Hand-over note after the visit to a small maker of navigation systems for spinal surgery

They sell about 50 systems a year and want a six-axis robot arm of their own. It is bolted to the operating bed and holds a drill guide where the navigation asks for it. The surgeon then drills through the guide by hand. Their own technicians will service it.

**What it must do**
- Put the tool mount at least 750 mm from the upright axis of the base, and turn at least 140° to each side.
- Carry 0.5 kg at the tool mount. No joint slower than 45°/s; the tool turns at 120°/s.
- Hold still with the motors off while the surgeon pushes 50 N on the guide, downward or sideways.
- Give no more than 2 mm at the guide under 20 N at full reach.
- Guide 6 mm instruments (bore 6 F7) over at least 40 mm.

**What it must fit**
- Bed adaptor, open underneath: four M8 on a 180 mm circle, two opposite 6 mm dowels on a 202 mm circle midway between the bolts. The foot stays within 250 mm diameter.
- Tool mount to ISO 9409-1-50-4-M6.
- Their cart gives 48 V, 400 W, a backup battery and an RS-485 line.
- One person lifts it onto the bed: 12 kg at most.

**Theatre**
- It works under a sterile drape and is wiped down, with no cables outside. Whatever touches the instrument is steamed at 134 °C and insulates it from the arm.
- An emergency stop within reach. In a power cut the arm must not sink, and one person must be able to free the patient without tools, wherever the arm stands.
- Electronics must be replaceable on site.

**Money**
- 20,000 euros per arm for parts and assembly, and 15,000 euros at most for tooling, once.

# The design

## What the surgeon's hand does to the arm

The 0.5 kg payload is the mild case. The hard one is 50 N on the guide with the arm stretched level and the brakes shut. Every joint is checked against that push at the guide's outer mouth, 315 mm beyond the wrist axis. The 2 mm limit makes this a stiffness job as well.

## Where the shoulder goes

The links measure 142, 310 and 244 mm from shoulder to tool flange, 696 mm in all. The shoulder sits 141 mm out from the upright axis and 115 mm up, beside the base drum. Reach from the upright axis is 837 mm.

| Choice | Alternative | Why it loses |
|---|---|---|
| Shoulder 141 mm off the axis | Shoulder on the axis | Reach falls to 696 mm. Links 54 mm longer restore 750 mm, but J2 then sees 22.5 + 50 × 0.821 = 64 N m before their extra weight, all that its gear bears |
| Pitch joints carried on both cheeks | Overhung joints | A 50 N side push tilts J2 with 38 N m. One bearing's tilt would reach the guide through a 0.77 m lever; two bearings 90 mm apart take it as about 430 N each |
| Flat strain wave gears, 70 mm | Full-length hollow gear, 90 mm | It doesn't enter the shoulder barrel, 81 mm inside |
| Closed boxes in the frames | Open channels | At the short link's waist, torsion constant is about 300,000 mm⁴ closed (4A²t/s), about 1,000 open (st³/3) |
| Sintered nylon shells | Moulded shells | 19 shapes; even at 5,000 euros a mould that is 95,000 euros |

The offset also leaves the top of the upright axis free for the stop button.

## Six joints from three drives

Static moments, with the arm's own weight as an estimate:

| Joint | Payload, level | With 50 N at the mouth | Gear rated / peak | Brake at output |
|---|---|---|---|---|
| J1 turret | 0 | 50 × 0.908 = 45 N m | 28 / 64 | 64 |
| J2 shoulder | 22.5 | + 50 × 0.767 = 61 | 28 / 64 | 96 |
| J3 elbow | 14.3 | + 50 × 0.625 = 46 | 28 / 64 | 96 |
| J4 roll, J5 wrist | 3.2 | + 50 × 0.315 = 18.95 | 5.4 / 19 | 30 |
| J6 tool | small | 50 × 0.025 = 1.3 | 5 / 11 | 10 |

J1 to J3 share a size 20 gear at 160:1 with a 100 W motor; J1's brake gives 0.4 N m, the other two 0.6. J4 and J5 use size 14 and J6 size 11, both at 100:1 with 30 W. At 60°/s and rated torque J1 gives 28 × 1.05 = 29 W, or 49 W from the supply if gear, motor and bridge pass 60 %. All six at rated torque and full speed draw about 4.25 A with their brakes, some 205 W of the 400 W.

The push also tilts J1's output bearing with about 77 N m, of 91 allowed.

Each drive is built and tested on the bench: gear, frameless motor on a hollow shaft, spring-applied brake, two absolute encoder rings, driver board. All sizes share end cap, brake hub, wave generator nut, and the bearings of rotor and cable tube.

## Frames that carry, shells that cover

The turret frame is a deep hub running into a closed box, with 3 mm skins and 7 mm ends. The short link's two plates are joined by the waist box. The long link and wrist are 6 mm plates on a bridge from which the next roll drive hangs. The shells carry no arm load, so they can be thin and come off for service.

| Pieces | Material and process | What that asks of the shape |
|---|---|---|
| Shells, covers, rail | PA12, laser-sintered, painted | 2.5 mm general wall; split to go round the frames |
| Base plate, frames, plates, bridges | 6061-T6, milled | Rounded pocket corners, few setups |
| J1 housing, motor housings, end caps, flange, collar | 6061-T6, turned, then milled or drilled | Round seats first, relief after |
| Rotor shafts, brake hubs, nuts | 42CrMo4, turned and ground | Separate ground lands |
| Stub axles; cable tubes | 7075-T6; 6061-T6, turned | Journals or seats at the ends |
| Socket plate, hatch | 5052-H32, laser-cut | Flat |
| Tool stem | Titanium grade 2, turned | One axis, drilled foot |
| Guide tip; guide sleeve | PPSU, milled; 420 steel, turned, hardened, ground | Reamed seats; short ground bore |
| Driver and controller boards | FR4 | Round boards behind the drives; one cut to the drum's curve |

Gears, motors, brakes, encoder rings, bearings, seals, sockets and the stop switch are bought.

## Wires through the middle

Seven thin wires run from driver to driver through 8 mm tubes on the joint axes. Their small plugs pass one after the other, so each harness is finished before it goes in. At each joint that they cross, J1 to J5, they lie slack between a grommet and a clip or tie, and each twists by itself.

The shoulder sweeps round the drum, 2 mm off its foot, but for some 24° where J1's release button sits. A socket elsewhere in the drum's side would be struck, so both sockets face down through the open adaptor.

## Stopping, and letting go

The stop button shuts the brakes at once; the motors hold a moment longer while they bite, then the motor supply is cut. J1, J2, J3 and J5 run onto a buffer and then metal, 3° past their range. J1 has two stop screws, 18° to each side, that meet one narrow lug; a wider lug would run into the gear's mounting screws. J4 has a finger and a pin.

J1 and J4 have push-button brake releases that need no power. With the bed level, J1 bears no weight and J4 only the wrist's, so the arm swings away level or the wrist turns aside. On a bed tilted 30° J1 bears up to (77 − 45) × 0.5 = 16 N m, or 18 N at the guide: one hand steadies that, and the button springs back when let go. The joints that hold the arm up have none, because it would drop.

## The sterile end

The titanium stem goes on over the drape and clamps its film with an O-ring outside all holes. The PPSU tip stands steam and insulates the instrument. A thumb screw releases it. Its hardened sleeve is 50 mm long.

## Putting it together and getting back in

The base is built first, then turret, short link, long link, neck, wrist and tool, each but the tool with its tested drive. Most shells follow their frames; top ring, shields, cheek covers, drum door and hatch go on last. The controller slides out through a door in the drum, the J1 driver through a hatch underneath, and the other drivers sideways once their shells are off. Changing a whole drive means parting the arm at that joint.

## Check against the brief

- **Reach 750 mm:** met, 837 mm.
- **Turn 140° each way:** met, 142°.
- **0.5 kg:** met on the estimated weights; J2 holds 22.5 of 28 N m.
- **45°/s and 120°/s:** met by the drive ratings, 45°/s at J2 and 120°/s at J6.
- **50 N, motors off:** not shown. On the estimated weights J2 bears 61 of 64 N m, and it passes only just at J4 and J5: 3.2 + 50 × 0.315 = 18.95 against 19 N m at the outer mouth. At the guide's middle it is 18.4. On a level bed the brakes hold everywhere. A tool stem 10 mm longer would give the surgeon's hand more room, but 19.4 N m, 2 % too much. The sum passes only if the wrist is no heavier than estimated: it is still to be weighed, and the gear ratings checked against data sheets. If it is heavier, the wrist must get shorter; the reach leaves 87 mm.
- **2 mm under 20 N:** likely missed, and to be tested. The turret frame alone takes an estimated 0.6 mm. At the usual 17,000 N m/rad (size 20) and 4,400 (size 14), the gears of J2, J3 and J5 add about 0.69 + 0.46 + 0.45 = 1.6 mm; links and bearings add to it. Frame and gears must get stiffer, or the links shorter.
- **6 F7 over 40 mm:** met, 47 mm between the coned mouths.
- **Bed bolts, dowels and tool mount:** met, four M8 on 180 mm, two dowels on 202 mm, four M6 on 50 mm. **Foot within 250 mm:** met, 220 mm.
- **48 V, 400 W, battery, RS-485:** met, about 215 W at rated torque with the logic's 0.2 A.
- **12 kg:** met on estimate. The budget is 8.7 kg, but brakes and double encoders on every axis bring the sum near 10 kg. To be weighed.
- **Drape and wiping:** to be tested; no IP rating is claimed. **No outside cables on the arm:** met.
- **Steam and insulation:** to be tested.
- **Emergency stop:** to be tested. The button is up to 0.9 m from the guide; if the surgeon can't reach it from there, a second one is needed. If the brakes alone stop the stretched arm from full speed, a 0.6 N m brake like J2's may put 83 to 118 N m on J1's gear, where about 95 is allowed. So J1 has a 0.4 N m brake: it still holds 0.4 × 160 = 64 N m against 45, and the worst shock falls to about 118 × 0.4 / 0.6 = 79. On a bed tilted 30° the push asks for 45 + 16 = 61, too near 64 to trust until the brake is tested at that tilt. J2 and J3 keep 0.6 N m on the same gear, and 0.6 × 160 = 96 N m is itself just past 95. A 0.4 N m brake would hold J2 with only 64 against 61, so J2 needs a stronger gear or a brake that bites more softly. J3 must get the 0.4 N m brake, 64 against 46. After that the shock at both is still to be tested.
- **No sinking in a power cut:** met, by brakes on all axes: 96 N m against 22.5 at J2, 30 against 3.2 at J5.
- **Freeing the patient anywhere:** not shown. The hand force that turns J1 back through 160:1, worst with the arm folded close, is still to be worked out; if it is too much, J1 needs a clutch. J1's button lies opposite the shoulder at 0° and stays clear to 149° both ways; 15° further round the drum, the shoulder would begin to cover it at about -134°. Less 3° to the metal stop and 4° for the thumb, J1's range ends at 142°. The wrist release and thumb screw serve besides.
- **Electronics replaced on site:** met.
- **20,000 euros per arm, 15,000 euros tooling:** not costed; quotes are still needed. Shells without moulds, three drive sizes with shared pieces, and frames milled from stock serve both.

The wires' life in twist, worst at J1, is also to be tested.

## J1's brake has to prove itself first

Until it has stopped the stretched arm from full speed and held the push on a tilted bed, the arm isn't released. Nor is it before J2 and J3 have been stopped by their brakes alone without harm to their gears. The wrist must be weighed before the 50 N is tested.

design.py (build123d, millimetres) builds the pieces and their assembly, and ends with product, the parts list, where each made piece names the folder of its shop programs. Its other words: bodies: what moves as one, the first standing still; joins: how the copies of a body hold; joints: a tree, each at 0 in the pose drawn; holds_by: the pair that keeps a setting, or hand, or load; stops: copies that meet at the end of a range; couples: gears, screws, belts and cables; order: each copy with the way it comes from, and how far; show: about six seconds of the product at work; stands: false if it is held, hung or bolted down; mounted: what a wall, door or bench holds; yearly: how many are made in a year; spec: the ratings, loads, sizes and flows of such a product; drives: what moves each axis; tools: tool points with their payload; unit: two parts of one bought reducer or screw; harnesses: wires and cables with their ends, holds and runs, cut to length; tolerances: datums, sizes and fits that matter, by piece. Part 1 of 4:

FILE: design.py
"""Six-axis bed-mounted surgical guide arm: aluminium frames and hollow strain wave drives under painted nylon shells."""
import math
from collections import defaultdict, namedtuple
from dataclasses import dataclass
from functools import cache

from build123d import *


def polar(r, angle, about=(0, 0)):
    return about[0] + r * math.cos(math.radians(angle)), about[1] + r * math.sin(math.radians(angle))


def bolt_circle(d, count, first=0, about=(0, 0)):
    return [polar(d / 2, first + 360 * k / count, about) for k in range(count)]


def both_sides(*points):
    return [(side * x, z) for x, z in points for side in (1, -1)]


# ---------------------------------------------------------------- axes
# Each link has its own frame: origin on its axis, z along the link, y along the pitch axes. The drives put out on +y.
J2_X, J2_Z = -141, 115
SHORT, LONG, WRIST = 142, 310, 244  # J2 to J3, J3 to J5, J5 to the tool flange
J1_FACE, J4_FACE, J6_FACE = 93, 220, 204  # output faces of the roll drives
FORK_Y, WRIST_Y = 50, 44  # output faces of J2 and J3, and of J5
POSE = {"J1": 0, "J2": 9.5, "J3": 1.5, "J4": 0, "J5": 31.5, "J6": -5}  # outward from upright
RANGE = {"J1": (-142, 142), "J2": (-10, 100), "J3": (-100, 100), "J4": (-170, 170), "J5": (-100, 100), "J6": (-180, 180)}  # the short link's lip meets the beam 16 degrees inward
SPEED = {"J1": 60, "J2": 45, "J3": 60, "J4": 90, "J5": 90, "J6": 120}
OVERRUN = 3  # from the end of a joint's range to its metal stop, most of it on a buffer; J4 stops at 173, J6 has no stop

# ---------------------------------------------------------------- skin
WALL, GAP, SEAM, SOFT_EDGE = 2.5, 1, 0.3, 1.5
HALF_SEAM = 0.2  # short link and neck part along their flanks, the wrist down its middle, so that they go round their frames
LAP, LAP_SKIN = 3, 1.1  # where a seam faces up, one half runs on under the other
PRY_WIDE, PRY_HIGH, PRY_DEEP = 10, 1.5, 3.5  # notch for a blade under a snapped cover, on the outward side
DRUM_R, DRUM_TOP_R, DRUM_H, BLOCK_GAP = 110, 108.5, 79, 2
TURRET_R, BEAM_Y, BEAM_TOP, BARREL_R, BEAM_BLEND = 69.5, 49, 148, 43, 6
LEDGE = [(-49, BEAM_TOP), (9, 134), (72, 124)]  # the sloping step round the top ring
RING_R, RING_TOP, RING_FOOT, DISH_R, DISH_FLOOR_R, DISH_Z = 62.5, 158, 118, 45, 31, 141
BUTTON_D, BUTTON_H, BUTTON_STROKE, BUTTON_HOLE = 46, 30, 4, 22.3  # IEC 60947-5-1 panel hole
BEZEL_R, GASKET_FREE, GASKET_T, STRIP_T, STRIP_BELOW = 15, 1, 0.8, 1.4, (2, 5)  # the button's gaskets, and the top ring's 2 mm foam strip as fitted
MEMBRANE_D, MEMBRANE_H, MEMBRANE_T, RELEASE_WELL, RELEASE_FLOOR = 20, 4, 1.2, 8.5, 2.5  # soft button over a brake's hand release, on the far side
BUNG_H, BUNG_SQUEEZE = 6, 0.4  # silicone plugs in the taper's screw wells
SHIELD_R, SHIELD_EAVE, SHIELD_APEX, SHIELD_SEAM, SHIELD_Y = 53, 44, 70, 59, 66
LIP_X, LIP_Z = 51, 48.5
BALL_R, BALL_EDGE_R, BALL_RIM_R, BALL_RIM_Y, WAIST, WAIST_EDGE, WAIST_R = 61, 52, 50.5, 41, 38, 31, 30
CHEEK_R, CHEEK_IN, CHEEK_OUT, CHEEK_EDGE, FORK_LIP, FORK_SEAM, TAPER_TOP = 59, 55, 66, 6, 110, 140, 231
COVER_R, COVER_Y, COVER_TOP = 52.5, 68.5, 109
# Rows of lofts: height, half length, half width, corner radius.
BELLY_ROWS = [(68, 26, 13, 12), (74, 42, 26, 20), (83, 51, 38, 18), (96, 55, 47, 12), (116, 55.5, 52, 8)]
TAPER_ROWS = [(FORK_SEAM, CHEEK_R, CHEEK_OUT, CHEEK_EDGE), (185, 58, 62, 25), (TAPER_TOP, 54, 54, 48)]
WRIST_ROWS = [(55, 47.5, 59, 6), (90, 49, 57, 21), (130, 48.5, 52, 39), (160, 46, 47, 42), (192, 41, 41, 40)]
NECK_R, NECK_Y, NECK_FOOT, NECK_BARREL_R = 36.5, 26, 237, 44
WRIST_R, WRIST_OUT, WRIST_COVER_R, WRIST_STEP, WRIST_SEAM, PAD_Y = 48, 54.5, 44, WRIST_ROWS[0][0], 126, 60
RAIL_REAR, RAIL_FRONT, RAIL_WIDE = (-17, 62, -59), (172, 47, -43), 20  # height, top face, outer side
RAIL_UNDER = WRIST_COVER_R + 2 * SEAM
COLLAR_FOOT, COLLAR_RIM, COLLAR_FOOT_R, COLLAR_R = 209, WRIST - 0.5, 37.5, 33.5
TIP_OUTLINE = [(19, 324), (29, 286), (6.5, 252), (-6, 252), (-17, 262), (-29, 301)]
TIP_BEVEL = [(29, 9, 286), (6.5, 3, 252), (1, 7.5, 252)]  # the rear edges, which open out toward the stem
TIP_REAR_Y, TIP_NOSE_Y, GUIDE_BACK, NOSE_GROOVE = 11.5, 5, 9, 2
GUIDE_D, GUIDE_MOUTH, SLEEVE_D, SLEEVE_PRESS, SLEEVE_LENGTH, SLEEVE_SINK = 6.02, 7.6, 9, 0.08, 50, 3  # the bore is 6 F7, as in a DIN 179 drill bush

# ---------------------------------------------------------------- frames
PLATE, EAR, EAR_BOSS, NOSE = 6, 5, 3, 10  # link plates; near ears and their bearing bosses; a gear's output face to its shoulder
FIT, BOND, TIGHT, ROOM, LEAD = 0.03, 0.06, 0.01, 0.4, 0.4  # pilot play, glue line, press of bearings and dowels, room round a frame, lead-in
SLIP, FLOAT = 0.05, 1  # play of a dowel in the piece that slides onto it, and of a stub axle in its plate until it is screwed fast
CENTRED, CLOSE_PLAY = 0.01, 0.005  # play of the spigots, and of the seats on shaft and tube, that centre a drive's running parts
SPRING_GAP = 0.8  # a wave spring as fitted
BASE_R, BASE_T, BASE_FLOOR, BASE_PAD, BASE_RIM_R, BASE_RIB, FOOT_PCD, DRUM_PCD = 106.5, 10, 1.5, 4.5, 103, 22, 180, 202
STAND_D, STAND_TOP_D, STAND_BORE, STAND_FOOT, STAND_WINDOW, STAND_ARCH = 96, 90, 80, 8, 44, 71
BOX_Y, BOX_TOP, BOX_X, BOX_SKIN, BOX_END = 41, 126, (-92, -20), 3, 7  # the turret frame's box beam: half width, top, ends, walls
DECK, WELL_R, FOOT_T, SHOULDER_EAR_R = 10, 22.5, 8, 38.5
SIDE_HOLE_R, NECK_HOLE_R, KEY_HOLE = 36, 31.5, 5
SHORT_PLATE_R, LONG_PLATE_R, WRIST_PLATE_R, NECK_EAR_R, POST_D, POST_BORE = 37, 38, 33.5, 41, 40, 34
NECK_SEAL, NOSE_SEAL, SEAL_UPSTAND, SEAL_SQUEEZE, SEAL_LEAD = (POST_D, 47, 4), (32, 42, 4), 2.5, 0.3, 1  # rubber-cased lip seals on the outputs of J4 and J6: bore, outside, width
BASE_TURN, DOOR_HALF, DOOR_Z, DOOR_SCREW_Z = 90, 46, (12, 72), (20, 64)  # the controller and its door face +y
HATCH_HOLE_R, HATCH_BAY, HATCH_LAND, HATCH_T, HATCH_SEAT, HATCH_SCREWS = 36, (48, 19), 2, 1, 3, both_sides((52, 9), (52, -9))
DRUM_CORD, DRUM_GROOVE, UPSTAND = 3, (DRUM_H + 0.5, DRUM_H + 4), 6  # O-ring between drum and J1 housing, in a collar on the drum's roof
STOP_SCREW, STOP_SINK, GROOVE, STOP_ANGLE = 5, 1, 4, {"J1": 90, "J2": 290, "J3": 270, "J5": 270}  # a screw head runs in a groove; at J1 it meets a lug
BUFFER_D, BUFFER_H, BUFFER_MOUTH, BUFFER_SQUEEZE = 6, 3.5, 5.4, 1.2  # the head squeezes a buffer by a fifth, then lands on metal
J1_STOP_R, J1_STOP_SPREAD, J1_STOP_SINK, J4_STOP_PIN, J4_STOP_R, FINGER_T = 40, 18, 1.5, 5, 37, 4  # J1 has two stop screws, so many degrees to each side
J1_BUFFER_INSET, LUG_HALF, LUG_WALL = 4.5, 8.5, 2  # the J1 buffers lie inward of the head's way, so that it lands on the lug's solid end
PEG_HOLE, PEG_LAND, PEG_BARB, PEG_SLOT, PEG_WIDE, PEG_WEB, PEG_ROOM_R = 8, 3, 0.55, 4.8, 5, 1.8, 5.3
RING_PEGS, TURRET_LUGS = [(29.5, 0), (-45, 24), (-45, -24)], [(40, 30), (40, -30)]
SHIELD_PEGS, CHEEK_PEGS, WRIST_PEGS = both_sides((30, 26)), [*both_sides((31, 24)), (0, 95)], both_sides((17.5, 25))
SHORT_SCREWS, WRIST_SCREWS, NECK_SCREWS = both_sides((20, 42), (31, 13)), both_sides((15, 38)), both_sides(polar(37.5, 0), polar(37.5, -20))
BALL_SCREWS, TURRET_SCREW = both_sides((6.5, SHORT + 41)), polar(43, 22, (J2_X, J2_Z))
BLOCK_SCREWS = [polar(42, angle, (J2_X, J2_Z)) for angle in (235, 300)]
BELLY_SCREWS, TAPER_SCREWS, NOSE_SCREW_Z, RAIL_SCREW_Z = both_sides((14, 7), (14, -7)), both_sides((19, 41), (19, -41)), 117, (142, 102, 64)
RAIL_TAB_SCREW, RAIL_TAB_WIDE = (39.5, 7), 14
SOCKETS, SOCKET_ROOM, SOCKET_SCREWS, SOCKET_PLATE_T = both_sides((20, 76)), 19, both_sides((37, 61), (37, 91)), 2  # the block sweeps the whole drum, so they face down
EARTH_STUD, LUG_T = polar(60, 135), 0.8  # its seat and all threads are left bare
RESISTOR_AT, RESISTOR_LUGS = (0, -72), [(9.15, 9.9), (-9.15, -9.9)]  # HS25 pattern
CLIP_WALL, CLIP_FOOT, CLIP_REACH, BUS_D, TRUNK_D, STOP_WIRES_D = 1, 2, 7, 3.4, 4.1, 2.3

# ---------------------------------------------------------------- drives
CAP_D, CAP_PILOT, CAP_T, CAP_RIM, POST_PCD, POST_ANGLES, STANDOFF, STANDOFF_STUD = 62, 50, 5.5, 2, 55, range(45, 360, 90), 22, 6
HOUSING_WALL, HOUSING_RIB, HOUSING_FACE, SPIGOT, INNER_SEAL, INNER_SEAL_Z, SEAL_LIP = 2, 8, 2.5, 4, (15, 21, 3), -13.5, 0.4
JOURNAL, WAVE_SEAT, SHAFT_FLAT, SHAFT_BORE, ROTOR_SEAT, TUBE_D, TUBE_BORE, TUBE_STOCK, TUBE_SEAT = 15, 14, 6.5, 11, 17.5, 10, 8, 10.5, 12
ROTOR_BEARING, SEAL, TUBE_BEARING = (JOURNAL, 24, 5), (JOURNAL, 23, 3), (TUBE_D, JOURNAL, 4)  # 6802, lip seal, 6700: bore, outside, width
NUT_D, NUT_PITCH, NUT_SEAT, NUT_H, NUT_FLANGE_D, NUT_FLANGE_T, NUT_FLATS = 13, 0.5, -15, 4.2, 19, 1.2, 17  # the nut that clamps a wave generator
HUB_D, HUB_CORNERS, HUB_SEAT_D, HUB_BORE, HUB_SQUARE = 18, 22, 17, 13.2, (5.7, 9.5)  # a brake's hub; its square, from the brake's rear face
BRAKE_D, BRAKE_T, BRAKE_PCD, WINDING, NOTCH, NOTCH_DEEP = 44, 10, 37, 3, 10, 5.5
PUSH_D, PUSH_BOSS_R, PUSH_COLLAR_R, PUSH_END_R, PUSH_STROKE, ROD_D, ROD_TIP_R = 6.5, 31, 27, 36.5, 2.5, 4, 28.6  # plunger and push rod of a hand release
RELEASES = {"J1": (-90, 75), "J4": (90, 30)}  # the way that the rod points in its drive's frame, and its length
BOARD_T, BOARD_D, BOARD_BORE, PIN_ROW_R, PLUG_MOUTH_R, OUTLET_MOUTH_R, GRIP = 1.6, 62, 9, 23.5, 25, 17.5, 2
TAB_T, TAB_WIDE, TAB_ROOT, TAB_END, TAB_HIGH, TAB_WAYS = 0.8, 2.8, 3.5, 10, 3.5, {"in": 45, "out": 135}  # DIN 46244 blades for the earth wires, under one screw of the driver
# Nonius rings with 32 pole pairs. The chip's centre lies midway between the master track and the nonius track inside it.
POLE_PAIRS, ENCODER_GAP, RING_HUB, RING_GAP, RING_LIP, SET_SCREW = 32, 1.3, 3.4, 0.4, 0.5, (2, 4)
OUTPUT_RING_D, OUTPUT_TRACK_R = 29, round(POLE_PAIRS * 1.28 / math.pi - 1.8, 2)  # iC-MU: poles of 1.28, tracks 3.6 apart
MOTOR_RING_D, MOTOR_TRACK_R = 44.5, round(POLE_PAIRS * 2 / math.pi - 2, 2)  # iC-MU200: poles of 2, tracks 4 apart
CONTROLLER_X, CONTROLLER_Y, CONTROLLER_R, CONTROLLER_POSTS = 52, 63, 104.5, [(57, 57), (57, -57), (96, 28), (96, -28)]


@dataclass(frozen=True)
class Drive:
    """One size of drive. Its frame: z along the axis, zero on the output face, the motor toward -z."""
    size: int
    ratio: int
    d: float
    length: float
    out_d: float
    out_pcd: float
    out_screw: int
    pilot: float
    screws: int
    stator_d: float
    stator_length: float
    rotor_d: float
    watts: int
    brake: float
    rated: float
    peak: float
    gear_grams: int
    motor_grams: int

    pcd = property(lambda s: s.d - 6)
    nose_d = property(lambda s: s.d - 13)
    spigot_d = property(lambda s: s.d - 14)
    wave_rear = property(lambda s: 4.5 - s.length)
    wave_front = property(lambda s: s.wave_rear + min(7, s.length - 19))
    stator_front = property(lambda s: -s.length - ROTOR_BEARING[2] - 1)
    stator_rear = property(lambda s: s.stator_front - s.stator_length)
    rear = property(lambda s: s.stator_rear - 2)
    brake_rear = property(lambda s: s.rear - CAP_T - BRAKE_T)
    flange = property(lambda s: 7 if s.d > CAP_D else 10)
    shaft_rear = property(lambda s: s.brake_rear + TUBE_BEARING[2])
    board = property(lambda s: s.rear - CAP_RIM - STANDOFF)


# The gears are flat units (CSD class) with their catalogue torques. Level, with the payload, J2 holds 22.5 N m, J3 14.3, J4 and J5 3.2.
D20 = Drive(20, ratio=160, d=70, length=30, out_d=44, out_pcd=34, out_screw=5, pilot=16, screws=8, stator_d=50, stator_length=18, rotor_d=31, watts=100, brake=0.6, rated=28, peak=64, gear_grams=600, motor_grams=103)
D14 = Drive(14, ratio=100, d=55, length=26, out_d=32, out_pcd=25, out_screw=3, pilot=16, screws=6, stator_d=38, stator_length=12, rotor_d=24, watts=30, brake=0.3, rated=5.4, peak=19, gear_grams=320, motor_grams=42)
D11 = Drive(11, ratio=100, d=50, length=23, out_d=27, out_pcd=20, out_screw=3, pilot=13, screws=6, stator_d=38, stator_length=12, rotor_d=24, watts=30, brake=0.1, rated=5, peak=11, gear_grams=210, motor_grams=42)
SIZES = (D20, D14, D11)
DRIVES = {"J1": D20, "J2": D20, "J3": D20, "J4": D14, "J5": D14, "J6": D11}
BRAKES = {joint: drive.brake for joint, drive in DRIVES.items()} | {"J1": 0.4}  # weaker at J1, to spare its gear when the brakes alone stop the stretched arm

Support = namedtuple("Support", "bore outside width pcd stop_r")  # the near side of a pitch joint
LARGE, SMALL = Support(30, 42, 7, 40, 29.5), Support(20, 32, 7, 30, 25)  # 6806 and 6804
Fork = namedtuple("Fork", "joint y r foot half leg_in leg_out face turned_by carries support pegs")  # two plates and the bridge that seats a roll drive
LONG_FORK = Fork("J3", FORK_Y, LONG_PLATE_R, 86, 25, 37.5, 44, J4_FACE, D20, D14, LARGE, tuple(CHEEK_PEGS))
WRIST_FORK = Fork("J5", WRIST_Y, WRIST_PLATE_R, WRIST_STEP, 22, 32, 36.5, J6_FACE, D14, D11, SMALL, tuple(WRIST_PEGS))
BRIDGE_H = 18

PITCH = {2: 0.4, 2.5: 0.45, 3: 0.5, 4: 0.7, 5: 0.8, 6: 1, 8: 1.25}  # ISO 261
CLEARANCE = {2.5: 2.9, 3: 3.4, 4: 4.5, 5: 5.5, 6: 6.6}  # ISO 273
HEAD = {2.5: 4.5, 3: 5.5, 4: 7, 5: 8.5, 6: 10}  # ISO 4762
KEY = {2.5: 2, 3: 2.5, 4: 3, 5: 4, 6: 5}
BUFFER_PAST = (HEAD[STOP_SCREW] + BUFFER_D) / 2 - BUFFER_SQUEEZE

LOW = (Align.CENTER, Align.CENTER, Align.MIN)
ADD, CUT, KEEP = Mode.ADD, Mode.SUBTRACT, Mode.INTERSECT
X, Y, Z = Vector(1, 0, 0), Vector(0, 1, 0), Vector(0, 0, 1)


# ================================================================ features that many pieces share
def outline(points, radius=0):
    """A polygon with rounded corners."""
    turn = sum(a[0] * b[1] - a[1] * b[0] for a, b in zip(points, [*points[1:], points[0]]))
    with BuildSketch() as s:
        Polygon(*(points if turn > 0 else points[::-1]), align=None)
        if radius:
            fillet(s.vertices(), radius)
    return s.sketch


def oblong(x0, x1, y0, y1, radius=0):
    return outline([(x0, y0), (x1, y0), (x1, y1), (x0, y1)], radius)


def disc(r, *centres):
    with BuildSketch() as s:
        with Locations(*(centres or [(0, 0)])):
            Circle(r)
    return s.sketch


def tongue(r, top, radius=0):
    """Round about the origin, square at the top."""
    with BuildSketch() as s:
        with BuildLine():
            Polyline((r, 0), (r, top), (-r, top), (-r, 0))
            ThreePointArc((-r, 0), (0, -r), (r, 0))
        make_face()
        if radius:
            fillet(s.vertices().group_by(Axis.Y)[-1], radius)
    return s.sketch


def along_x(sketch, x0, x1, mode=ADD):
    """Extrudes a sketch in (y, z)."""
    extrude(Plane.YZ.offset(min(x0, x1)) * sketch, amount=abs(x1 - x0), dir=X, mode=mode)


def along_y(sketch, y0, y1, mode=ADD):
    """Extrudes a sketch in (x, z)."""
    extrude(Plane.XZ.offset(-min(y0, y1)) * sketch, amount=abs(y1 - y0), dir=Y, mode=mode)


def along_z(sketch, z0, z1, mode=ADD):
    extrude(Plane.XY.offset(min(z0, z1)) * sketch, amount=abs(z1 - z0), dir=Z, mode=mode)


def bevelled(sections, mode=ADD):
    """A ruled loft along y through (y, sketch)."""
    loft([Plane.XZ.offset(-y) * sketch for y, sketch in sections], ruled=True, mode=mode)


def lofted(rows, inset=0):
    """A smooth body along z through rounded rectangles."""
    with BuildPart() as p:
        for z, x, y, r in rows:
            with BuildSketch(Plane.XY.offset(z)):
                RectangleRounded(2 * (x - inset), 2 * (y - inset), r - inset)
        loft()
    return p.part


def chamfered(profile):
    """The corners of a profile; a third number chamfers that corner."""
    points = []
    for before, corner, after in zip([profile[-1], *profile], profile, [*profile[1:], profile[0]]):
        if len(corner) == 2:
            points.append(corner)
            continue
        for other in (before, after):
            share = corner[2] / math.dist(corner[:2], other[:2])
            points.append((corner[0] + (other[0] - corner[0]) * share, corner[1] + (other[1] - corner[1]) * share))
    return points


def turned(profile, mode=ADD):
    """Revolves a profile of (radius, z) about z."""
    revolve(Plane.XZ * outline(chamfered(profile)), Axis.Z, mode=mode)


# ================================================================ the skin's bodies; with an inset, the room inside
@cache
def turret_form(inset=0):
    """Turret, beam, shoulder barrel and the block under it."""
    r, axis = BARREL_R - inset, (J2_X, J2_Z)
    ledge = [(x, z - inset) for x, z in LEDGE]
    with BuildPart() as p:
        with BuildSketch(Plane.XZ):
            with BuildLine():
                ThreePointArc(polar(r, 180, axis), polar(r, 120, axis), polar(r, 70, axis))
                RadiusArc(polar(r, 70, axis), (J2_X + 55, BEAM_TOP - inset), -125)
                Line((J2_X + 55, BEAM_TOP - inset), ledge[0])
                ThreePointArc(*ledge)
                Polyline(ledge[2], (ledge[2][0], BLOCK_GAP + inset), (J2_X - r, BLOCK_GAP + inset), polar(r, 180, axis))
            make_face()
        extrude(amount=DRUM_R, both=True)
        with BuildSketch() as plan:
            Circle(TURRET_R - inset)
            add(oblong(2 * J2_X, 0, inset - BEAM_Y, BEAM_Y - inset))
            fillet(plan.vertices().filter_by_position(Axis.X, -TURRET_R, 0), BEAM_BLEND + inset)
        extrude(amount=2 * J2_Z, mode=KEEP)
        Cylinder(DRUM_R + BLOCK_GAP + inset, DRUM_H + GAP - inset, align=LOW, mode=CUT)
    return p.part


def shield_outline(inset=0):
    r, eave = SHIELD_R - inset, SHIELD_EAVE - inset / 2
    knee = polar(r + 3, -30)
    with BuildSketch() as s:
        with BuildLine():
            Polyline((r - 1, eave), (0, SHIELD_APEX - 1.15 * inset), (1 - r, eave))
            for side in (1, -1):
                ThreePointArc((side * (r - 1), eave), (side * (r + 1.5), 8), (side * knee[0], knee[1]))
            ThreePointArc(knee, (0, -r - 2), (-knee[0], knee[1]))
        make_face()
        fillet(s.vertices(), 9 - inset)
    return s.sketch


def waist_outline(ball, waist, inset):
    """The short link from the side: lip, hollow waist, round head."""
    ball, waist, hollow = ball - inset, waist - inset, WAIST_R + inset
    drop = math.sqrt((ball + hollow) ** 2 - (waist + hollow) ** 2)
    x, z = (waist + hollow) * ball / (ball + hollow), SHORT - drop * ball / (ball + hollow)
    lip, skirt = (LIP_X - 2 * inset, LIP_Z + 3.5), (2 * inset - LIP_X + 2, SHIELD_EAVE - 1)
    with BuildSketch() as s:
        with BuildLine():
            ThreePointArc((x, z), (0, SHORT + ball), (-x, z))
            for side, end in ((1, lip), (-1, skirt)):
                TangentArc((side * waist, SHORT - drop), (side * x, z), tangent=(0, 1))
                TangentArc((side * waist, SHORT - drop), end, tangent=(0, -1))
            Polyline(lip, (lip[0], 36 - inset), (skirt[0], 36 - inset), skirt)
        make_face()
    return s.sketch


def over_beam(clear=0):
    """All that lies over the short link's ceiling, which slopes up outward to pass the block."""
    return outline([(-70, 65 + clear), (-9, LIP_Z + clear), (70, LIP_Z + clear), (70, 2 * SHORT), (-70, 2 * SHORT)])


@cache
def short_form(inset=0):
    flank = [(BEAM_Y + 3.5 - inset, 0), (BEAM_Y + 3.5 - inset, 62), (BEAM_Y - inset, 95), (BEAM_Y - inset, 2 * SHORT)]
    with BuildPart() as p:
        edge, middle = waist_outline(BALL_EDGE_R, WAIST_EDGE, inset), waist_outline(BALL_R, WAIST, inset)
        loft([Plane.XZ.offset(FORK_Y + 3) * edge, Plane.XZ * middle, Plane.XZ.offset(-FORK_Y - 3) * edge])
        along_x(outline([*flank, *[(-y, z) for y, z in flank[::-1]]]), -80, 80, KEEP)
        along_y(oblong(-69, 69, 0, 70) - over_beam(inset), -FORK_Y - inset, FORK_Y + inset, CUT)
        for side in (1, -1):
            along_y(oblong(-80, 80, SHORT - 34 - inset, 2 * SHORT) - disc(BALL_RIM_R - inset, (0, SHORT)), side * (BALL_RIM_Y - inset), side * FORK_Y, CUT)
    return p.part


@cache
def fork_form(inset=0):
    """The long link's two cheeks, their collar, and the belly between them."""
    with BuildPart() as p:
        along_y(tongue(CHEEK_R - inset, FORK_SEAM + 20), inset - CHEEK_OUT, CHEEK_OUT - inset)
        fillet([e for e in p.edges() if abs(e.center().Y) > CHEEK_IN and e.center().Z < FORK_SEAM], CHEEK_EDGE - inset)
        split(bisect_by=Plane.XY.offset(FORK_SEAM - SEAM + inset), keep=Keep.BOTTOM)
        along_x(oblong(-CHEEK_IN - inset, CHEEK_IN + inset, -100, FORK_LIP + inset, 7 + inset), -80, 80, CUT)
        add(lofted([(z + inset, *rest) for z, *rest in BELLY_ROWS], inset))
        along_y(oblong(inset - 29, 29 - inset, 82 + inset, FORK_LIP + 12, 4 - inset), -CHEEK_IN - 4, CHEEK_IN + 4)  # saddle round the bridge
    return p.part


@cache
def neck_form():
    """Origin on J5: a round foot, a post with scooped sides and recessed flanks, and the barrel."""
    foot = NECK_FOOT - LONG
    with BuildPart(mode=Mode.PRIVATE) as flank:
        along_z(outline([(-10, -24.5), (12, -23), (33, -9), (50, -14), (50, -60), (-10, -60)], 6), foot - 5, 0)
        along_y(oblong(2, 70, foot + 1, -42, 14) + oblong(16, 70, -50, -20), -70, 0, KEEP)
    with BuildPart() as p:
        along_z(disc(NECK_R), TAPER_TOP + GAP - LONG, -15)
        for side in (1, -1):
            along_x(oblong(side * NECK_Y, side * 70, foot, -36, 12), -50, 50, CUT)
        add([flank.part, flank.part.mirror(Plane.XZ)], mode=CUT)
        along_y(disc(NECK_BARREL_R), GAP - WRIST_Y, WRIST_Y - GAP)
        fillet([e for e in p.edges(Select.NEW) if abs((e @ 0.5).X) > NECK_R - 1], 2 * SOFT_EDGE)  # blends into the barrel, in front and behind
    return p.part


@cache
def wrist_form(inset=0):
    """The wrist's tapered body, with an arched recess over the barrel in front and behind."""
    step = WRIST_ROWS[0][0]
    with BuildPart() as p:
        add(lofted(WRIST_ROWS, inset))
        if inset:
            split(bisect_by=Plane.XY.offset(step + inset), keep=Keep.TOP)
        else:
            for side in (1, -1):
                edge = side * WRIST_ROWS[0][2]
                along_x(outline([(edge - side * SOFT_EDGE, step), (edge + side, step), (edge + side, step + 2 * (SOFT_EDGE + 1))]), -60, 60, CUT)
        for side in (1, -1):
            along_x(disc(42 + inset, (0, 41)), side * (36 - inset), side * 60, CUT)
    return p.part


def pad_outline(inset=0):
    """The raised U on a wrist cover, with its spur toward the rail."""
    r, top, end = 29 - inset, 49 - inset, 41 - inset / 2
    with BuildSketch() as s:
        with BuildLine():
            Polyline(polar(r, -42), (end - 5, polar(r, -42)[1]), (end, -inset), (r - 1, -inset), (r - 1, top), (-r, top), (-r, 0))
            ThreePointArc((-r, 0), (0, -r), polar(r, -42))
        make_face()
        fillet(s.vertices().sort_by_distance((r - 1, -inset, 0))[0], 4 + inset / 2)
        fillet(s.vertices().sort_by_distance((*polar(r, -42), 0))[0], 14)
        fillet(s.vertices().group_by(Axis.Y)[-1], 2)
    return s.sketch


def rail_at(z):
    """The rail's top face and outer side at that height."""
    share = (z - RAIL_REAR[0]) / (RAIL_FRONT[0] - RAIL_REAR[0])
    return [round(a + (b - a) * share, 1) for a, b in zip(RAIL_REAR[1:], RAIL_FRONT[1:])]


def rail_form():
    (rear, rear_top, rear_side), (front, front_top, front_side) = RAIL_REAR, RAIL_FRONT
    with BuildPart() as p:
        loft([Plane.XY.offset(z) * oblong(5, top, side, side + RAIL_WIDE) for z, top, side in (RAIL_REAR, RAIL_FRONT)], ruled=True)
        along_y(oblong(0, RAIL_UNDER, rear - 1, WRIST_STEP + 1), -70, 0, CUT)
        along_z(oblong(rear_top - 2, rear_top + 10, rear_side + 7, rear_side + 19, 1), rear, rear + 5)
        along_z(oblong(front_top - 2, front_top + 8, front_side + 7, front_side + 19, 1), front - 8, front - 2)
        along_z(oblong(NECK_BARREL_R + 2.5, rear_top - 9, rear_side + 10, -NECK_Y - 2), rear, rear + 12)
    return p.part


def nose_plane():
    """Zero on the tip's upper corner; z runs along its nose, y back from it."""
    nose = (Vector(*TIP_OUTLINE[0]) - Vector(*TIP_OUTLINE[-1])).normalized()
    return Plane((TIP_OUTLINE[0][0], 0, TIP_OUTLINE[0][1]), x_dir=Y, z_dir=(-nose.X, 0, -nose.Y))


def tip_form():
    with BuildPart() as p:
        along_y(outline(TIP_OUTLINE), -TIP_REAR_Y - 1, TIP_REAR_Y + 1)
        wedge = [(TIP_NOSE_Y, -1), (TIP_REAR_Y, 41), (7, 64)]
        extrude(nose_plane() * outline([*wedge, *[(-y, back) for y, back in wedge[::-1]]]), amount=2 * SLEEVE_LENGTH, both=True, mode=KEEP)
        for side in (1, -1):
            a, b, c = (Vector(x, side * y, z) for x, y, z in TIP_BEVEL)
            split(bisect_by=Plane(a, z_dir=(b - a).cross(c - a) * side), keep=Keep.BOTTOM)
        fillet(p.edges(), 1)
    return p.part


# ================================================================ holes
# kind: tap, drill, sunk (countersunk), ream or bore; at: the mouth; way: into the metal; step: (diameter, depth) of a counterbore
Hole = namedtuple("Hole", "kind d at way depth blind step", defaults=(False, (0, 0)))


def holes(kind, d, face, way, points, depth, blind=False, step=(0, 0)):
    """Like holes in one face; the points are its two other coordinates."""
    spot = lambda u, v: Vector(face, u, v) if way.X else Vector(u, face, v) if way.Y else Vector(u, v, face)
    return [Hole(kind, d, spot(u, v), way, depth, blind, step) for u, v in points]


def bolt_holes(size, face, way, points, depth, sink=0):
    return holes("drill", CLEARANCE[size], face, way, points, depth, step=(HEAD[size] + 1, sink))


def sunk_holes(size, face, way, points, depth):
    """For ISO 10642 heads."""
    return holes("sunk", CLEARANCE[size], face, way, points, depth, step=(round(2.24 * size, 2), 0))


def peg_holes(face, way, points, depth):
    """From the back: a land whose edge the ramps of a snap peg's barbs bear on."""
    return holes("drill", PEG_HOLE, face, way, points, depth, step=(PEG_HOLE + 2, depth - PEG_LAND))


def stop_holes(face, way, at, depth, sink=STOP_SINK):
    """For a screw whose head is a stop."""
    return holes("tap", STOP_SCREW, face, way, [at], depth, step=(HEAD[STOP_SCREW] + 0.5, sink))


def dowel_seats(d, face, way, points, depth=5):
    return holes("ream", d - TIGHT, face, way, points, depth, blind=True)


def pilot_drill(hole):
    """Diameter and full depth of the drill that goes before a tap or reamer."""
    d, more = (round(hole.d - PITCH[hole.d], 2), 2 * PITCH[hole.d]) if hole.kind == "tap" else (round(hole.d - 0.2, 1), 1) if hole.kind == "ream" else (hole.d, 0)
    return d, hole.depth + more * hole.blind


@cache
def hole_cutter(kind, d, depth, blind, step):
    r, (core, deep) = d / 2, pilot_drill(Hole(kind, d, None, None, depth, blind))
    flare = step[0] / 2 - r if kind == "sunk" else LEAD if kind in ("ream", "bore") else 0
    mouth = [(step[0] / 2, 0), (step[0] / 2, step[1]), (r, step[1])] if step[1] else [(r + flare, 0), (r, flare)] if flare else [(r, 0)]
    end = [(core / 2, depth), (core / 2, deep), (0, deep + core / 2 * math.tan(math.radians(20)))] if blind and kind != "bore" else [(0, depth)]
    with BuildPart() as p:
        turned([(0, 0), *mouth, (r, depth), *end])
    return p.part


def drill(*groups):
    add([hole_cutter(h.kind, h.d, h.depth, h.blind, h.step).moved(Plane(h.at, z_dir=h.way).location) for group in groups for h in group], mode=CUT)


def output_holes(drive, face, way, thick=PLATE):
    """In the plate on a gear's output: pilot, six bolts and the clocking dowel. The wires leave opposite the dowel."""
    dowel = 270 if way.Y else 0
    return {"pilot": holes("bore", drive.pilot, face, way, [(0, 0)], PLATE),
            "clock": holes("ream", 3 + SLIP, face, way, [polar(drive.out_pcd / 2, dowel)], thick),
            "output": bolt_holes(drive.out_screw, face + thick, -way, bolt_circle(drive.out_pcd, 6, dowel + 30), thick)}


def seat_holes(drive, face, way, about=(0, 0), turn=0):
    """In the wall that seats a gear whose output lies at face."""
    outer = face - NOSE + PLATE
    return {"seat": holes("bore", drive.nose_d, outer, -way, [about], PLATE),
            "mount": bolt_holes(3, outer, -way, bolt_circle(drive.pcd, drive.screws, turn + 180 / drive.screws, about), PLATE)}


def ear_holes(joint, support, y, about):
    """In a near ear: the support bearing's seat, the stop, and ways for a key to the driver board's screws."""
    return {"bearing": holes("bore", support.outside - TIGHT, GAP - y, Y, [about], support.width, blind=True),
            "stop": stop_holes(GAP - y, Y, polar(support.stop_r, STOP_ANGLE[joint], about), EAR_BOSS + EAR),
            "ear key ways": holes("drill", KEY_HOLE, GAP + EAR_BOSS - y, Y, bolt_circle(POST_PCD, 4, 45, about), EAR)}


def bearing_boss(joint, support, y, about):
    with BuildSketch(mode=Mode.PRIVATE) as pedestal:
        with Locations(polar(support.stop_r / 2, STOP_ANGLE[joint], about)):
            SlotCenterToCenter(support.stop_r, 11, rotation=STOP_ANGLE[joint])
    along_y(blended(disc(support.outside / 2 + 3.5, about), pedestal.sketch, radius=2.7), GAP - y, GAP + EAR_BOSS - y)
    along_y(disc(support.outside / 2 - 1.5, about), GAP - y, GAP + EAR_BOSS + EAR - y, CUT)


def stub_holes(joint, support, y):
    clear = lambda at: min(math.dist(at, buffer) for buffer in buffer_spots(joint, support.stop_r)) > BUFFER_D + 1
    return {"stub": holes("bore", support.bore + 3 + FLOAT, -y - PLATE, Y, [(0, 0)], PLATE),
            "stub screws": holes("tap", 3, -y - PLATE, Y, bolt_circle(support.pcd, 4), PLATE),
            "key ways": holes("drill", KEY_HOLE, -y - PLATE, Y, filter(clear, bolt_circle(POST_PCD, 4, 45)), PLATE)}


def stop_arc(joint, r, past):
    """Middle and half angle of the way of a stop screw's centre, lengthened by so many millimetres at each end."""
    low, high = RANGE[joint]
    return STOP_ANGLE[joint] + 180 * (joint == "J1") - (low + high) / 2, (high - low) / 2 + OVERRUN + J1_STOP_SPREAD * (joint == "J1") + math.degrees(past / r)


def buffer_way(joint, r):
    """Radius of the buffers' centres, and how far they lie past the ends of the stop screw's way."""
    inset = J1_BUFFER_INSET * (joint == "J1")
    return r - inset, math.sqrt((BUFFER_PAST ** 2 - inset ** 2) / (1 - inset / r))


def buffer_spots(joint, r):
    radius, past = buffer_way(joint, r)
    middle, half = stop_arc(joint, r, past)
    return [polar(radius, middle + side * half) for side in (1, -1)]


def stop_groove(joint, r):
    """The way of the screw's head, with a pocket for a buffer behind a narrow mouth at each end."""
    with BuildSketch() as s:
        for width, radius, past in ((HEAD[STOP_SCREW] + 2 * ROOM, r, -ROOM), (BUFFER_MOUTH, *buffer_way(joint, r))):
            middle, half = stop_arc(joint, r, past)
            for side in (1, -1):
                with BuildLine(mode=Mode.PRIVATE):
                    arc = CenterArc((0, 0), radius, middle, side * half)
                SlotArc(arc, width)
        add(disc((BUFFER_D + BOND) / 2, *buffer_spots(joint, r)))
    return s.sketch


def blended(*sketches, radius):
    """The sketches as one, all corners rounded."""
    with BuildSketch() as s:
        add(sketches)
        ways = lambda v: [e.tangent_at(v.center()) for e in s.edges() if min(v.distance_to(end) for end in e.vertices()) < 1e-4]
        fillet([v for v in s.vertices() if abs(Vector.dot(*ways(v))) < 0.999], radius)
    return s.sketch


# ================================================================ made pieces of the drives
def housing_profile(drive):
    """The bearing seat is 24 H6: the outer ring slides in, and the wave spring holds it on its shoulder."""
    front, spigot, stator = -drive.length, (drive.spigot_d - CENTRED) / 2, (drive.stator_d + BOND) / 2
    bearing, floor, stack = ROTOR_BEARING[1] / 2, front - ROTOR_BEARING[2], drive.stator_front - WINDING
    mouth = [((CAP_PILOT + BOND) / 2, drive.rear, LEAD)]
    if drive.stator_d < CAP_PILOT:
        mouth += [(mouth[0][0], drive.stator_rear), (stator, drive.stator_rear, LEAD)]
    return [(SEAL[1] / 2, front + SPIGOT, LEAD), (spigot, front + SPIGOT, LEAD), (spigot, front), (drive.d / 2, front, LEAD), (drive.d / 2, front - drive.flange), (CAP_D / 2, front - drive.flange), (CAP_D / 2, drive.rear, LEAD), *mouth,
            (stator, stack), (drive.stator_d / 2 - 0.8, stack), (drive.stator_d / 2 - 0.8, floor), (bearing, floor, LEAD), (bearing, front), (10, front), (10, front + 1), (SEAL[1] / 2, front + 1)]


def housing_holes(drive):
    return {"case": holes("tap", 3, -drive.length, -Z, bolt_circle(drive.pcd, drive.screws // 2), min(drive.flange, 7.5), blind=drive.flange > 7.5),
            "posts": holes("tap", 2.5, drive.rear, Z, bolt_circle(POST_PCD, 4, 45), 6.5, blind=True)}


def ribbed(r, angles):
    """A disc with a rib toward each of these angles."""
    with BuildSketch() as s:
        Circle(r)
        for angle in angles:
            Rectangle(CAP_D, HOUSING_RIB, rotation=angle, align=(Align.MIN, Align.CENTER))
        fillet([v for v in s.vertices() if v.center().length < r + 1], 3.5)
    return s.sketch


@cache
def make_motor_housing(drive):
    """A flange with bosses for the gear's screws, and a thin barrel with four ribs for the standoffs."""
    front, barrel = -drive.length, drive.stator_d / 2 + HOUSING_WALL
    with BuildPart() as p:
        turned(housing_profile(drive))
        along_z(disc(drive.d) - ribbed(barrel, POST_ANGLES), drive.rear, front - drive.flange, CUT)
        along_z(disc(drive.d) - ribbed(barrel, [*POST_ANGLES, *range(0, 360, 720 // drive.screws)]), front - drive.flange, front - HOUSING_FACE, CUT)
        if drive.stator_d == CAP_PILOT:
            along_z(disc(drive.stator_d / 2 - 1.5) - disc(ROTOR_BEARING[1] / 2 + 3), front - ROTOR_BEARING[2], front + SPIGOT - HOUSING_FACE, CUT)
        along_z(oblong(-CAP_D, 0, -NOTCH / 2, NOTCH / 2), drive.rear, drive.rear + NOTCH_DEEP, CUT)  # way out for the motor leads
        drill(*housing_holes(drive).values())
    return p.part


SHAFT_TIP, THREAD_END, THREAD_ROOT = NUT_SEAT + NUT_H, NUT_SEAT, NUT_SEAT - 2 * NUT_PITCH


def shaft_profile(drive, stock=0):
    """stock: what is left for grinding on the journals and on the wave generator's seat. The rear end bears on the tube bearing's outer ring alone."""
    wave, journal, seat, bore = (WAVE_SEAT - CLOSE_PLAY) / 2 + stock, (JOURNAL + TIGHT) / 2 + stock, (ROTOR_SEAT - BOND) / 2, SHAFT_BORE / 2
    front, stack, rear = -drive.length - ROTOR_BEARING[2], drive.stator_front - WINDING, drive.rear + 1.5
    return [(bore, SHAFT_TIP), (NUT_D / 2, SHAFT_TIP, 0.2), (NUT_D / 2, THREAD_ROOT), (wave, THREAD_ROOT, 0.2 + stock), (wave, drive.wave_rear), (journal, drive.wave_rear, 0.2 + stock), (journal, front), (seat, front),
            (seat, front - 1.5), (seat + 1, front - 1.5), (seat + 1, stack), (seat, stack), (seat, rear, 0.3), (journal, rear), (journal, drive.shaft_rear, 0.3 + stock), (bore, drive.shaft_rear, HUB_BORE / 2 - bore)]


def shaft_flats(drive):
    """For the wave generator, and for the set screw of the brake's hub."""
    return [(drive.wave_rear + 0.7, THREAD_ROOT), [drive.brake_rear + z for z in HUB_SQUARE]]


@cache
def make_rotor_shaft(drive):
    with BuildPart() as p:
        turned(shaft_profile(drive))
        for z0, z1 in shaft_flats(drive):
            along_z(oblong(SHAFT_FLAT, JOURNAL, -JOURNAL, JOURNAL), z0, z1, CUT)
    return p.part


def nut_profile(stock=0):
    """Zero on its seat. Its ground collar runs in the gear's inner seal, which keeps the grease out of the hollow shaft."""
    bore, land, flange = NUT_D / 2, INNER_SEAL[0] / 2 + stock, NUT_FLANGE_D / 2
    return [(bore, NUT_H), (land, NUT_H, 0.2 + stock), (land, NUT_FLANGE_T), (flange, NUT_FLANGE_T), (flange, 0), (bore, 0, NUT_PITCH)]


@cache
def make_wave_nut():
    with BuildPart() as p:
        turned(nut_profile())
        Box(NUT_FLATS, 2 * NUT_FLANGE_D, NUT_H, align=LOW, mode=KEEP)
    return p.part


def hub_profile(stock=0):
    """Zero on the brake's rear face. One ground bore is pressed on the shaft and holds the cable tube's bearing."""
    bore, (square, front) = (JOURNAL - TIGHT) / 2 - stock, HUB_SQUARE
    seat = (HUB_SEAT_D - CENTRED) / 2 + stock
    return [(bore, front, 0.3 + stock), (HUB_CORNERS / 2, front, 0.3), (HUB_CORNERS / 2, square, LEAD), (HUB_D / 2, square), (HUB_D / 2, -RING_GAP), (seat, -RING_GAP), (seat, -RING_HUB, 0.3 + stock),
            (HUB_BORE / 2, -RING_HUB), (HUB_BORE / 2, 0), (bore, 0)]


def hub_square(play=0):
    """The brake's disc slides on it."""
    with BuildSketch() as s:
        Rectangle(HUB_D + 0.2 + play, HUB_D + 0.2 + play, rotation=45)
    return s.sketch


def hub_holes():
    return {"set screw": holes("tap", SET_SCREW[0], HUB_CORNERS / 2, -X, [(0, sum(HUB_SQUARE) / 2)], SET_SCREW[1])}


@cache
def make_brake_hub():
    with BuildPart() as p:
        turned(hub_profile())
        along_z(hub_square(), -RING_HUB, BRAKE_T, KEEP)
        drill(*hub_holes().values())
    return p.part


def cap_profile():
    """Zero on the housing's rear face."""
    bearing, pilot, floor = ROTOR_BEARING[1] / 2, (CAP_PILOT + BOND - CENTRED) / 2, 1.5 - ROTOR_BEARING[2] - SPRING_GAP
    return [(bearing, 1.5, LEAD), (pilot, 1.5, LEAD), (pilot, 0), (CAP_D / 2, 0, LEAD), (CAP_D / 2, -CAP_RIM, LEAD), (BRAKE_D / 2, -CAP_RIM), (BRAKE_D / 2, -CAP_T, LEAD), (10, -CAP_T), (10, floor), (bearing, floor)]


def cap_holes():
    return {"posts": bolt_holes(2.5, -CAP_RIM, Z, bolt_circle(POST_PCD, 4, 45), CAP_RIM), "brake": holes("tap", 2.5, -CAP_T, Z, bolt_circle(BRAKE_PCD, 3), CAP_T)}


@cache
def make_end_cap():
    """Four lugs for the standoffs, and three ribs that seat the brake."""
    boss = ROTOR_BEARING[1] / 2 + HOUSING_WALL
    with BuildPart() as p:
        turned(cap_profile())
        along_z(disc(CAP_PILOT / 2 - 1.5) - disc(boss), 0, 1.5, CUT)
        along_z(disc(CAP_D) - ribbed(CAP_PILOT / 2 + HOUSING_WALL, POST_ANGLES), -CAP_RIM, 0, CUT)
        along_z(disc(CAP_D) - ribbed(boss, range(0, 360, 120)), -CAP_T, -CAP_RIM, CUT)
        drill(*cap_holes().values())
    return p.part


def tube_profile(drive):
    """Both ends are fine-turned. It takes its place from the bearing at its rear while the glue in the output sets."""
    r, front, end = (TUBE_D - CLOSE_PLAY) / 2, -3, drive.board + ENCODER_GAP + RING_LIP
    return [(TUBE_BORE / 2, front, 0.3), (r, front, 0.3), (r, front - TUBE_SEAT), (TUBE_STOCK / 2, front - TUBE_SEAT - 0.5), (TUBE_STOCK / 2, end + TUBE_SEAT + 0.5), (r, end + TUBE_SEAT), (r, end, 0.3), (TUBE_BORE / 2, end, 0.3)]


@cache
def make_cable_tube(drive):
    with BuildPart() as p:
        turned(tube_profile(drive))
    return p.part


def stub_profile(support):
    """Zero on the link plate's outer face. The axle floats in the plate, takes its place from the bearing, and is then screwed fast."""
    bore, journal, neck, flange = support.bore / 2 - 2.5, (support.bore - TIGHT) / 2, (support.bore + 3) / 2, support.pcd / 2 + 3.5
    shoulder, end = SPRING_GAP - PLATE - GAP, -PLATE - GAP - support.width
    return [(bore, 2.5, LEAD), (flange, 2.5, LEAD), (flange, 0, LEAD), (neck, 0), (neck, shoulder, 0.3), (journal, shoulder), (journal, end, LEAD), (bore, end, LEAD)]


def stub_axle_holes(support):
    return {"screws": holes("drill", 3 + FLOAT, 2.5, -Z, bolt_circle(support.pcd, 4), 2.5)}


@cache
def make_stub_axle(support):
    with BuildPart() as p:
        turned(stub_profile(support))
        drill(*stub_axle_holes(support).values())
    return p.part


@cache
def make_driver_board():
    with BuildPart() as p:
        along_z(disc(BOARD_D / 2), 0, BOARD_T)
        along_z(disc(BOARD_BORE / 2) + disc(1.35, *bolt_circle(POST_PCD, 4, 45)), 0, BOARD_T, CUT)
    return p.part


# ================================================================ base and turret frames
STAND_SCREWS = [polar((STAND_D + STAND_BORE) / 4, leg + side * 7) for leg in (45, 135, 225, 315) for side in (1, -1)]
BASE_CLIP, BOX_CLIP, WAIST_CLIP = (54, -15), (-38, 0), (0, -8)  # where the wires lie in their clips
SHORT_CLIP, LONG_CLIPS, WRIST_CLIP = 34, (34, 78), 25

def base_holes():
    return {"recess": holes("bore", STAND_D, BASE_T, -Z, [(0, 0)], BASE_T - STAND_FOOT, blind=True),
            "foot": holes("tap", 8, 0, Z, bolt_circle(FOOT_PCD, 4, 45), BASE_T),
            "foot dowels": holes("ream", 6, 0, Z, bolt_circle(DRUM_PCD, 2, 90), BASE_T),
            "stand": bolt_holes(4, 0, Z, STAND_SCREWS, STAND_FOOT, sink=4.2),
            "drum": bolt_holes(4, 0, Z, both_sides(polar(DRUM_PCD / 2, 60), polar(DRUM_PCD / 2, -60)), BASE_T, sink=4.2),
            "hatch": holes("tap", 3, HATCH_SEAT, Z, HATCH_SCREWS, BASE_T - HATCH_SEAT),
            "posts": holes("tap", 2.5, BASE_T, -Z, CONTROLLER_POSTS, BASE_T),
            "sockets": holes("tap", 3, BASE_T, -Z, SOCKET_SCREWS, BASE_T),
            "clip": holes("tap", 3, BASE_T, -Z, [(BASE_CLIP[0], BASE_CLIP[1] - CLIP_REACH)], 5, blind=True),
            "earth": holes("tap", 4, BASE_T, -Z, [EARTH_STUD], BASE_T),
            "resistor": holes("tap", 3, BASE_PAD, -Z, [(RESISTOR_AT[0] + x, RESISTOR_AT[1] + y) for x, y in RESISTOR_LUGS], BASE_PAD)}


def hatch_outline(more=0, end=HATCH_BAY[0]):
    """Round for the J1 driver, with a bay at each end in which fingers reach its plugs."""
    return blended(disc(HATCH_HOLE_R + more), oblong(-end - more, end + more, -HATCH_BAY[1] - more, HATCH_BAY[1] + more), radius=6.5)


def make_base_plate():
    """Four ribs carry the J1 housing to the foot bolts; a thin floor closes the drum between them."""
    hatch_end, (socket_x, socket_y) = HATCH_SCREWS[0][0] + HATCH_LAND, SOCKETS[0]
    with BuildPart() as p:
        Cylinder(BASE_R, BASE_T, align=LOW)
        with BuildSketch(mode=Mode.PRIVATE) as pocket:
            Circle(BASE_RIM_R)
            with PolarLocations(BASE_RIM_R - 20, 4, 45):
                Rectangle(BASE_RIM_R, BASE_RIB, mode=CUT)
            add([oblong(-56, 56, socket_y - SOCKET_ROOM - 2.5, BASE_R), hatch_outline(HATCH_LAND + 4.5, hatch_end - 2), disc(8, *[polar(DRUM_PCD / 2, angle) for angle in (240, 270, 300)]), disc(5, *CONTROLLER_POSTS[2:])], mode=CUT)
        along_z(blended(pocket.sketch, radius=3.2), BASE_FLOOR, BASE_T, CUT)
        along_z(oblong(RESISTOR_AT[0] - 15, RESISTOR_AT[0] + 15, RESISTOR_AT[1] - 14, RESISTOR_AT[1] + 14, 3), BASE_FLOOR, BASE_PAD)
        with BuildSketch():
            add(hatch_outline())
            with Locations((0, socket_y)):
                SlotCenterToCenter(2 * socket_x, 2 * SOCKET_ROOM)  # room for fingers round the plugs' nuts
        extrude(amount=BASE_T, mode=CUT)
        along_z(hatch_outline(HATCH_LAND + ROOM, hatch_end), 0, HATCH_SEAT, CUT)
        drill(*base_holes().values())
    return p.part


def make_base_hatch():
    """Under the driver board of J1"""
    with BuildPart() as p:
        along_z(hatch_outline(HATCH_LAND, HATCH_SCREWS[0][0] + HATCH_LAND), 0, HATCH_T)
        along_z(disc(CLEARANCE[3] / 2, *HATCH_SCREWS), 0, HATCH_T, CUT)
    return p.part


STAND_TOP, LUG_R = J1_FACE - NOSE + PLATE, J1_STOP_R - J1_BUFFER_INSET - BUFFER_D / 2 - LUG_WALL


def stand_profile():
    """With the rim that the stop lug is milled from."""
    top, r, nose = STAND_TOP, (STAND_D - FIT) / 2, D20.nose_d / 2
    return [(nose, top, LEAD), (LUG_R, top), (LUG_R, top + BUFFER_H), (STAND_TOP_D / 2 - 0.5, top + BUFFER_H), (STAND_TOP_D / 2 - 0.5, top), (STAND_TOP_D / 2, top - 1.5), (STAND_TOP_D / 2, STAND_FOOT + 19), (r, STAND_FOOT + 16), (r, STAND_FOOT, LEAD),
            (STAND_BORE / 2, STAND_FOOT, LEAD), (STAND_BORE / 2, top - PLATE), (nose, top - PLATE, LEAD)]


def stand_holes():
    return {"mount": seat_holes(D20, J1_FACE, Z)["mount"], "feet": holes("tap", 4, STAND_FOOT, Z, STAND_SCREWS, 10, blind=True)}


def make_j1_housing():
    with BuildPart() as p:
        turned(stand_profile())
        with BuildSketch():
            Rectangle(2 * STAND_D, STAND_WINDOW)
            Rectangle(STAND_WINDOW, 2 * STAND_D)
        extrude(amount=STAND_ARCH, mode=CUT)
        along_z(disc(STAND_TOP_D / 2) - oblong(-LUG_HALF, LUG_HALF, 0, STAND_TOP_D), STAND_TOP, STAND_TOP + BUFFER_H, CUT)
        along_z(stop_groove("J1", J1_STOP_R), STAND_TOP, STAND_TOP + BUFFER_H, CUT)
        drill(*stand_holes().values())
    return p.part


def make_socket_plate():
    (x, y0), (_, y1) = SOCKET_SCREWS[::2]
    with BuildPart() as p:
        along_z(oblong(-x - 5, x + 5, y0 - 5, y1 + 5, 3), 0, SOCKET_PLATE_T)
        along_z(disc(8.1, *SOCKETS) + disc(CLEARANCE[3] / 2, *SOCKET_SCREWS), 0, SOCKET_PLATE_T, CUT)  # M16 x 1.5 panel threads
    return p.part


def make_controller_board():
    with BuildPart() as p:
        along_z(disc(CONTROLLER_R) & oblong(CONTROLLER_X, 2 * CONTROLLER_R, -CONTROLLER_Y, CONTROLLER_Y), 0, BOARD_T)
        along_z(disc(1.35, *CONTROLLER_POSTS), 0, BOARD_T, CUT)
    return p.part


SHOULDER = (J2_X, J2_Z)
EAR_IN, EAR_OUT = FORK_Y - NOSE, FORK_Y - NOSE + PLATE  # faces of the far ears of J2 and J3; the near ears end as far out
BOX_SCREWS = [(x, z) for x in (BOX_X[0] + 4.5, BOX_X[1] - 4.5) for z in (J1_FACE + 6, BOX_TOP - 6)]
BOX_DOWELS = [(x, (J1_FACE + BOX_TOP) / 2) for x in (BOX_X[0] + BOX_END / 2, BOX_X[1] - BOX_END / 2)]


def shoulder_ear_outline(neck):
    lugs = outline([(J2_X - 30, J2_Z), (J2_X - 30, 74), (J2_X + 27, 73), (J2_X + 27, J2_Z)])
    return blended(disc(SHOULDER_EAR_R, SHOULDER), neck, lugs, radius=8.5)


def shell_screw_holes(side, depth):
    return holes("tap", 3, side * EAR_OUT, -side * Y, [TURRET_SCREW, *BLOCK_SCREWS], depth)


def turret_holes():
    return {**output_holes(D20, J1_FACE, Z, DECK), **seat_holes(D20, FORK_Y, Y, SHOULDER), "shell": shell_screw_holes(1, PLATE),
            "ear": holes("tap", 4, -BOX_Y, Y, BOX_SCREWS, 9, blind=True), "dowels": dowel_seats(3, -BOX_Y, Y, BOX_DOWELS),
            "pegs": peg_holes(J1_FACE, Z, RING_PEGS[:1], BOX_TOP - J1_FACE) + holes("drill", PEG_HOLE, BOX_TOP, -Z, RING_PEGS[1:], BOX_SKIN),
            "stop": [h for side in (1, -1) for h in stop_holes(J1_FACE, Z, polar(J1_STOP_R, side * J1_STOP_SPREAD), FOOT_T, J1_STOP_SINK)],
            "lugs": holes("tap", 3, J1_FACE, Z, TURRET_LUGS, FOOT_T), "clip": holes("tap", 3, BOX_TOP, -Z, [(BOX_CLIP[0], -CLIP_REACH)], BOX_SKIN)}


def make_turret_frame():
    """A deep hub on the J1 output, and a closed box along the beam; its far wall runs on as the seat of J2, and the near ear is its lid."""
    (end, root), nose = BOX_X, RING_PEGS[0][0] + 7
    mirrored = lambda half: [*half, *[(x, -y) for x, y in half[::-1]]]
    lug_x, lug_y = TURRET_LUGS[0]
    with BuildPart() as p:
        hub = outline(mirrored([(nose, 6), (10, 26), (root + 2, BOX_Y), (end + 20, BOX_Y)]), 6.5)
        along_z(hub, J1_FACE, BOX_TOP)
        along_z(oblong(end, root - 10, -BOX_Y, BOX_Y), J1_FACE, BOX_TOP)
        along_z(blended(hub, oblong(lug_x - 8, lug_x + 6, -lug_y - 6, lug_y + 6), radius=6.5), J1_FACE, J1_FACE + FOOT_T)
        neck = outline([(J2_X + 10, 90), (J2_X + 27, 73), (J2_X + 37, 82), (end + 4, 82), (end + 36, J1_FACE + 2), (end + 36, BOX_TOP - 2), (end + 2, 143), (J2_X + 10, 146)])
        along_y(shoulder_ear_outline(neck), EAR_IN, EAR_OUT)
        along_y(oblong(end + BOX_END, root - BOX_END, J1_FACE + BOX_SKIN, BOX_TOP - BOX_SKIN, 8.5), -BOX_Y, BOX_Y - BOX_SKIN, CUT)
        along_z(disc(WELL_R), J1_FACE + DECK, BOX_TOP, CUT)
        along_z(disc(D20.pilot / 2 + 3), J1_FACE + PLATE, BOX_TOP, CUT)  # room for the wires to bend
        drill(*turret_holes().values())
    return p.part


def turret_ear_holes():
    return {**ear_holes("J2", LARGE, FORK_Y, SHOULDER), "shell": shell_screw_holes(-1, EAR),
            "screws": sunk_holes(4, -EAR_OUT, Y, BOX_SCREWS, EAR), "dowels": holes("ream", 3 + SLIP, -BOX_Y, -Y, BOX_DOWELS, EAR)}


def make_turret_ear():
    low, high, root = J1_FACE - 1, BOX_TOP + 1, BOX_X[1] + 3
    with BuildPart() as p:
        along_y(shoulder_ear_outline(outline([(J2_X, high + 14), (J2_X, low), (J2_X + 27, 73), (BOX_X[0] - 8, low), (root, low), (root, high), (BOX_X[0] + 8, high), (BOX_X[0] - 5, high + 9)])), -BOX_Y, -EAR_OUT)
        along_y(oblong(BOX_X[0] + 13, BOX_X[1] - 12, J1_FACE + 7, BOX_TOP - 7, 7), -BOX_Y, -EAR_OUT, CUT)
        bearing_boss("J2", LARGE, FORK_Y, SHOULDER)
        drill(*turret_ear_holes().values())
    return p.part


# ================================================================ link frames
ELBOW = (0, SHORT)
WAIST_SCREWS, WAIST_DOWELS, WIRE_HOLE_Z, WIRE_OUTLET_Y = both_sides((22.5, 61), (22.5, 92.5)), both_sides((15.5, 94)), 56, 12
WAIST_HALF, WAIST_TOP, WAIST_SKIN = 27.5, 97, 2.5
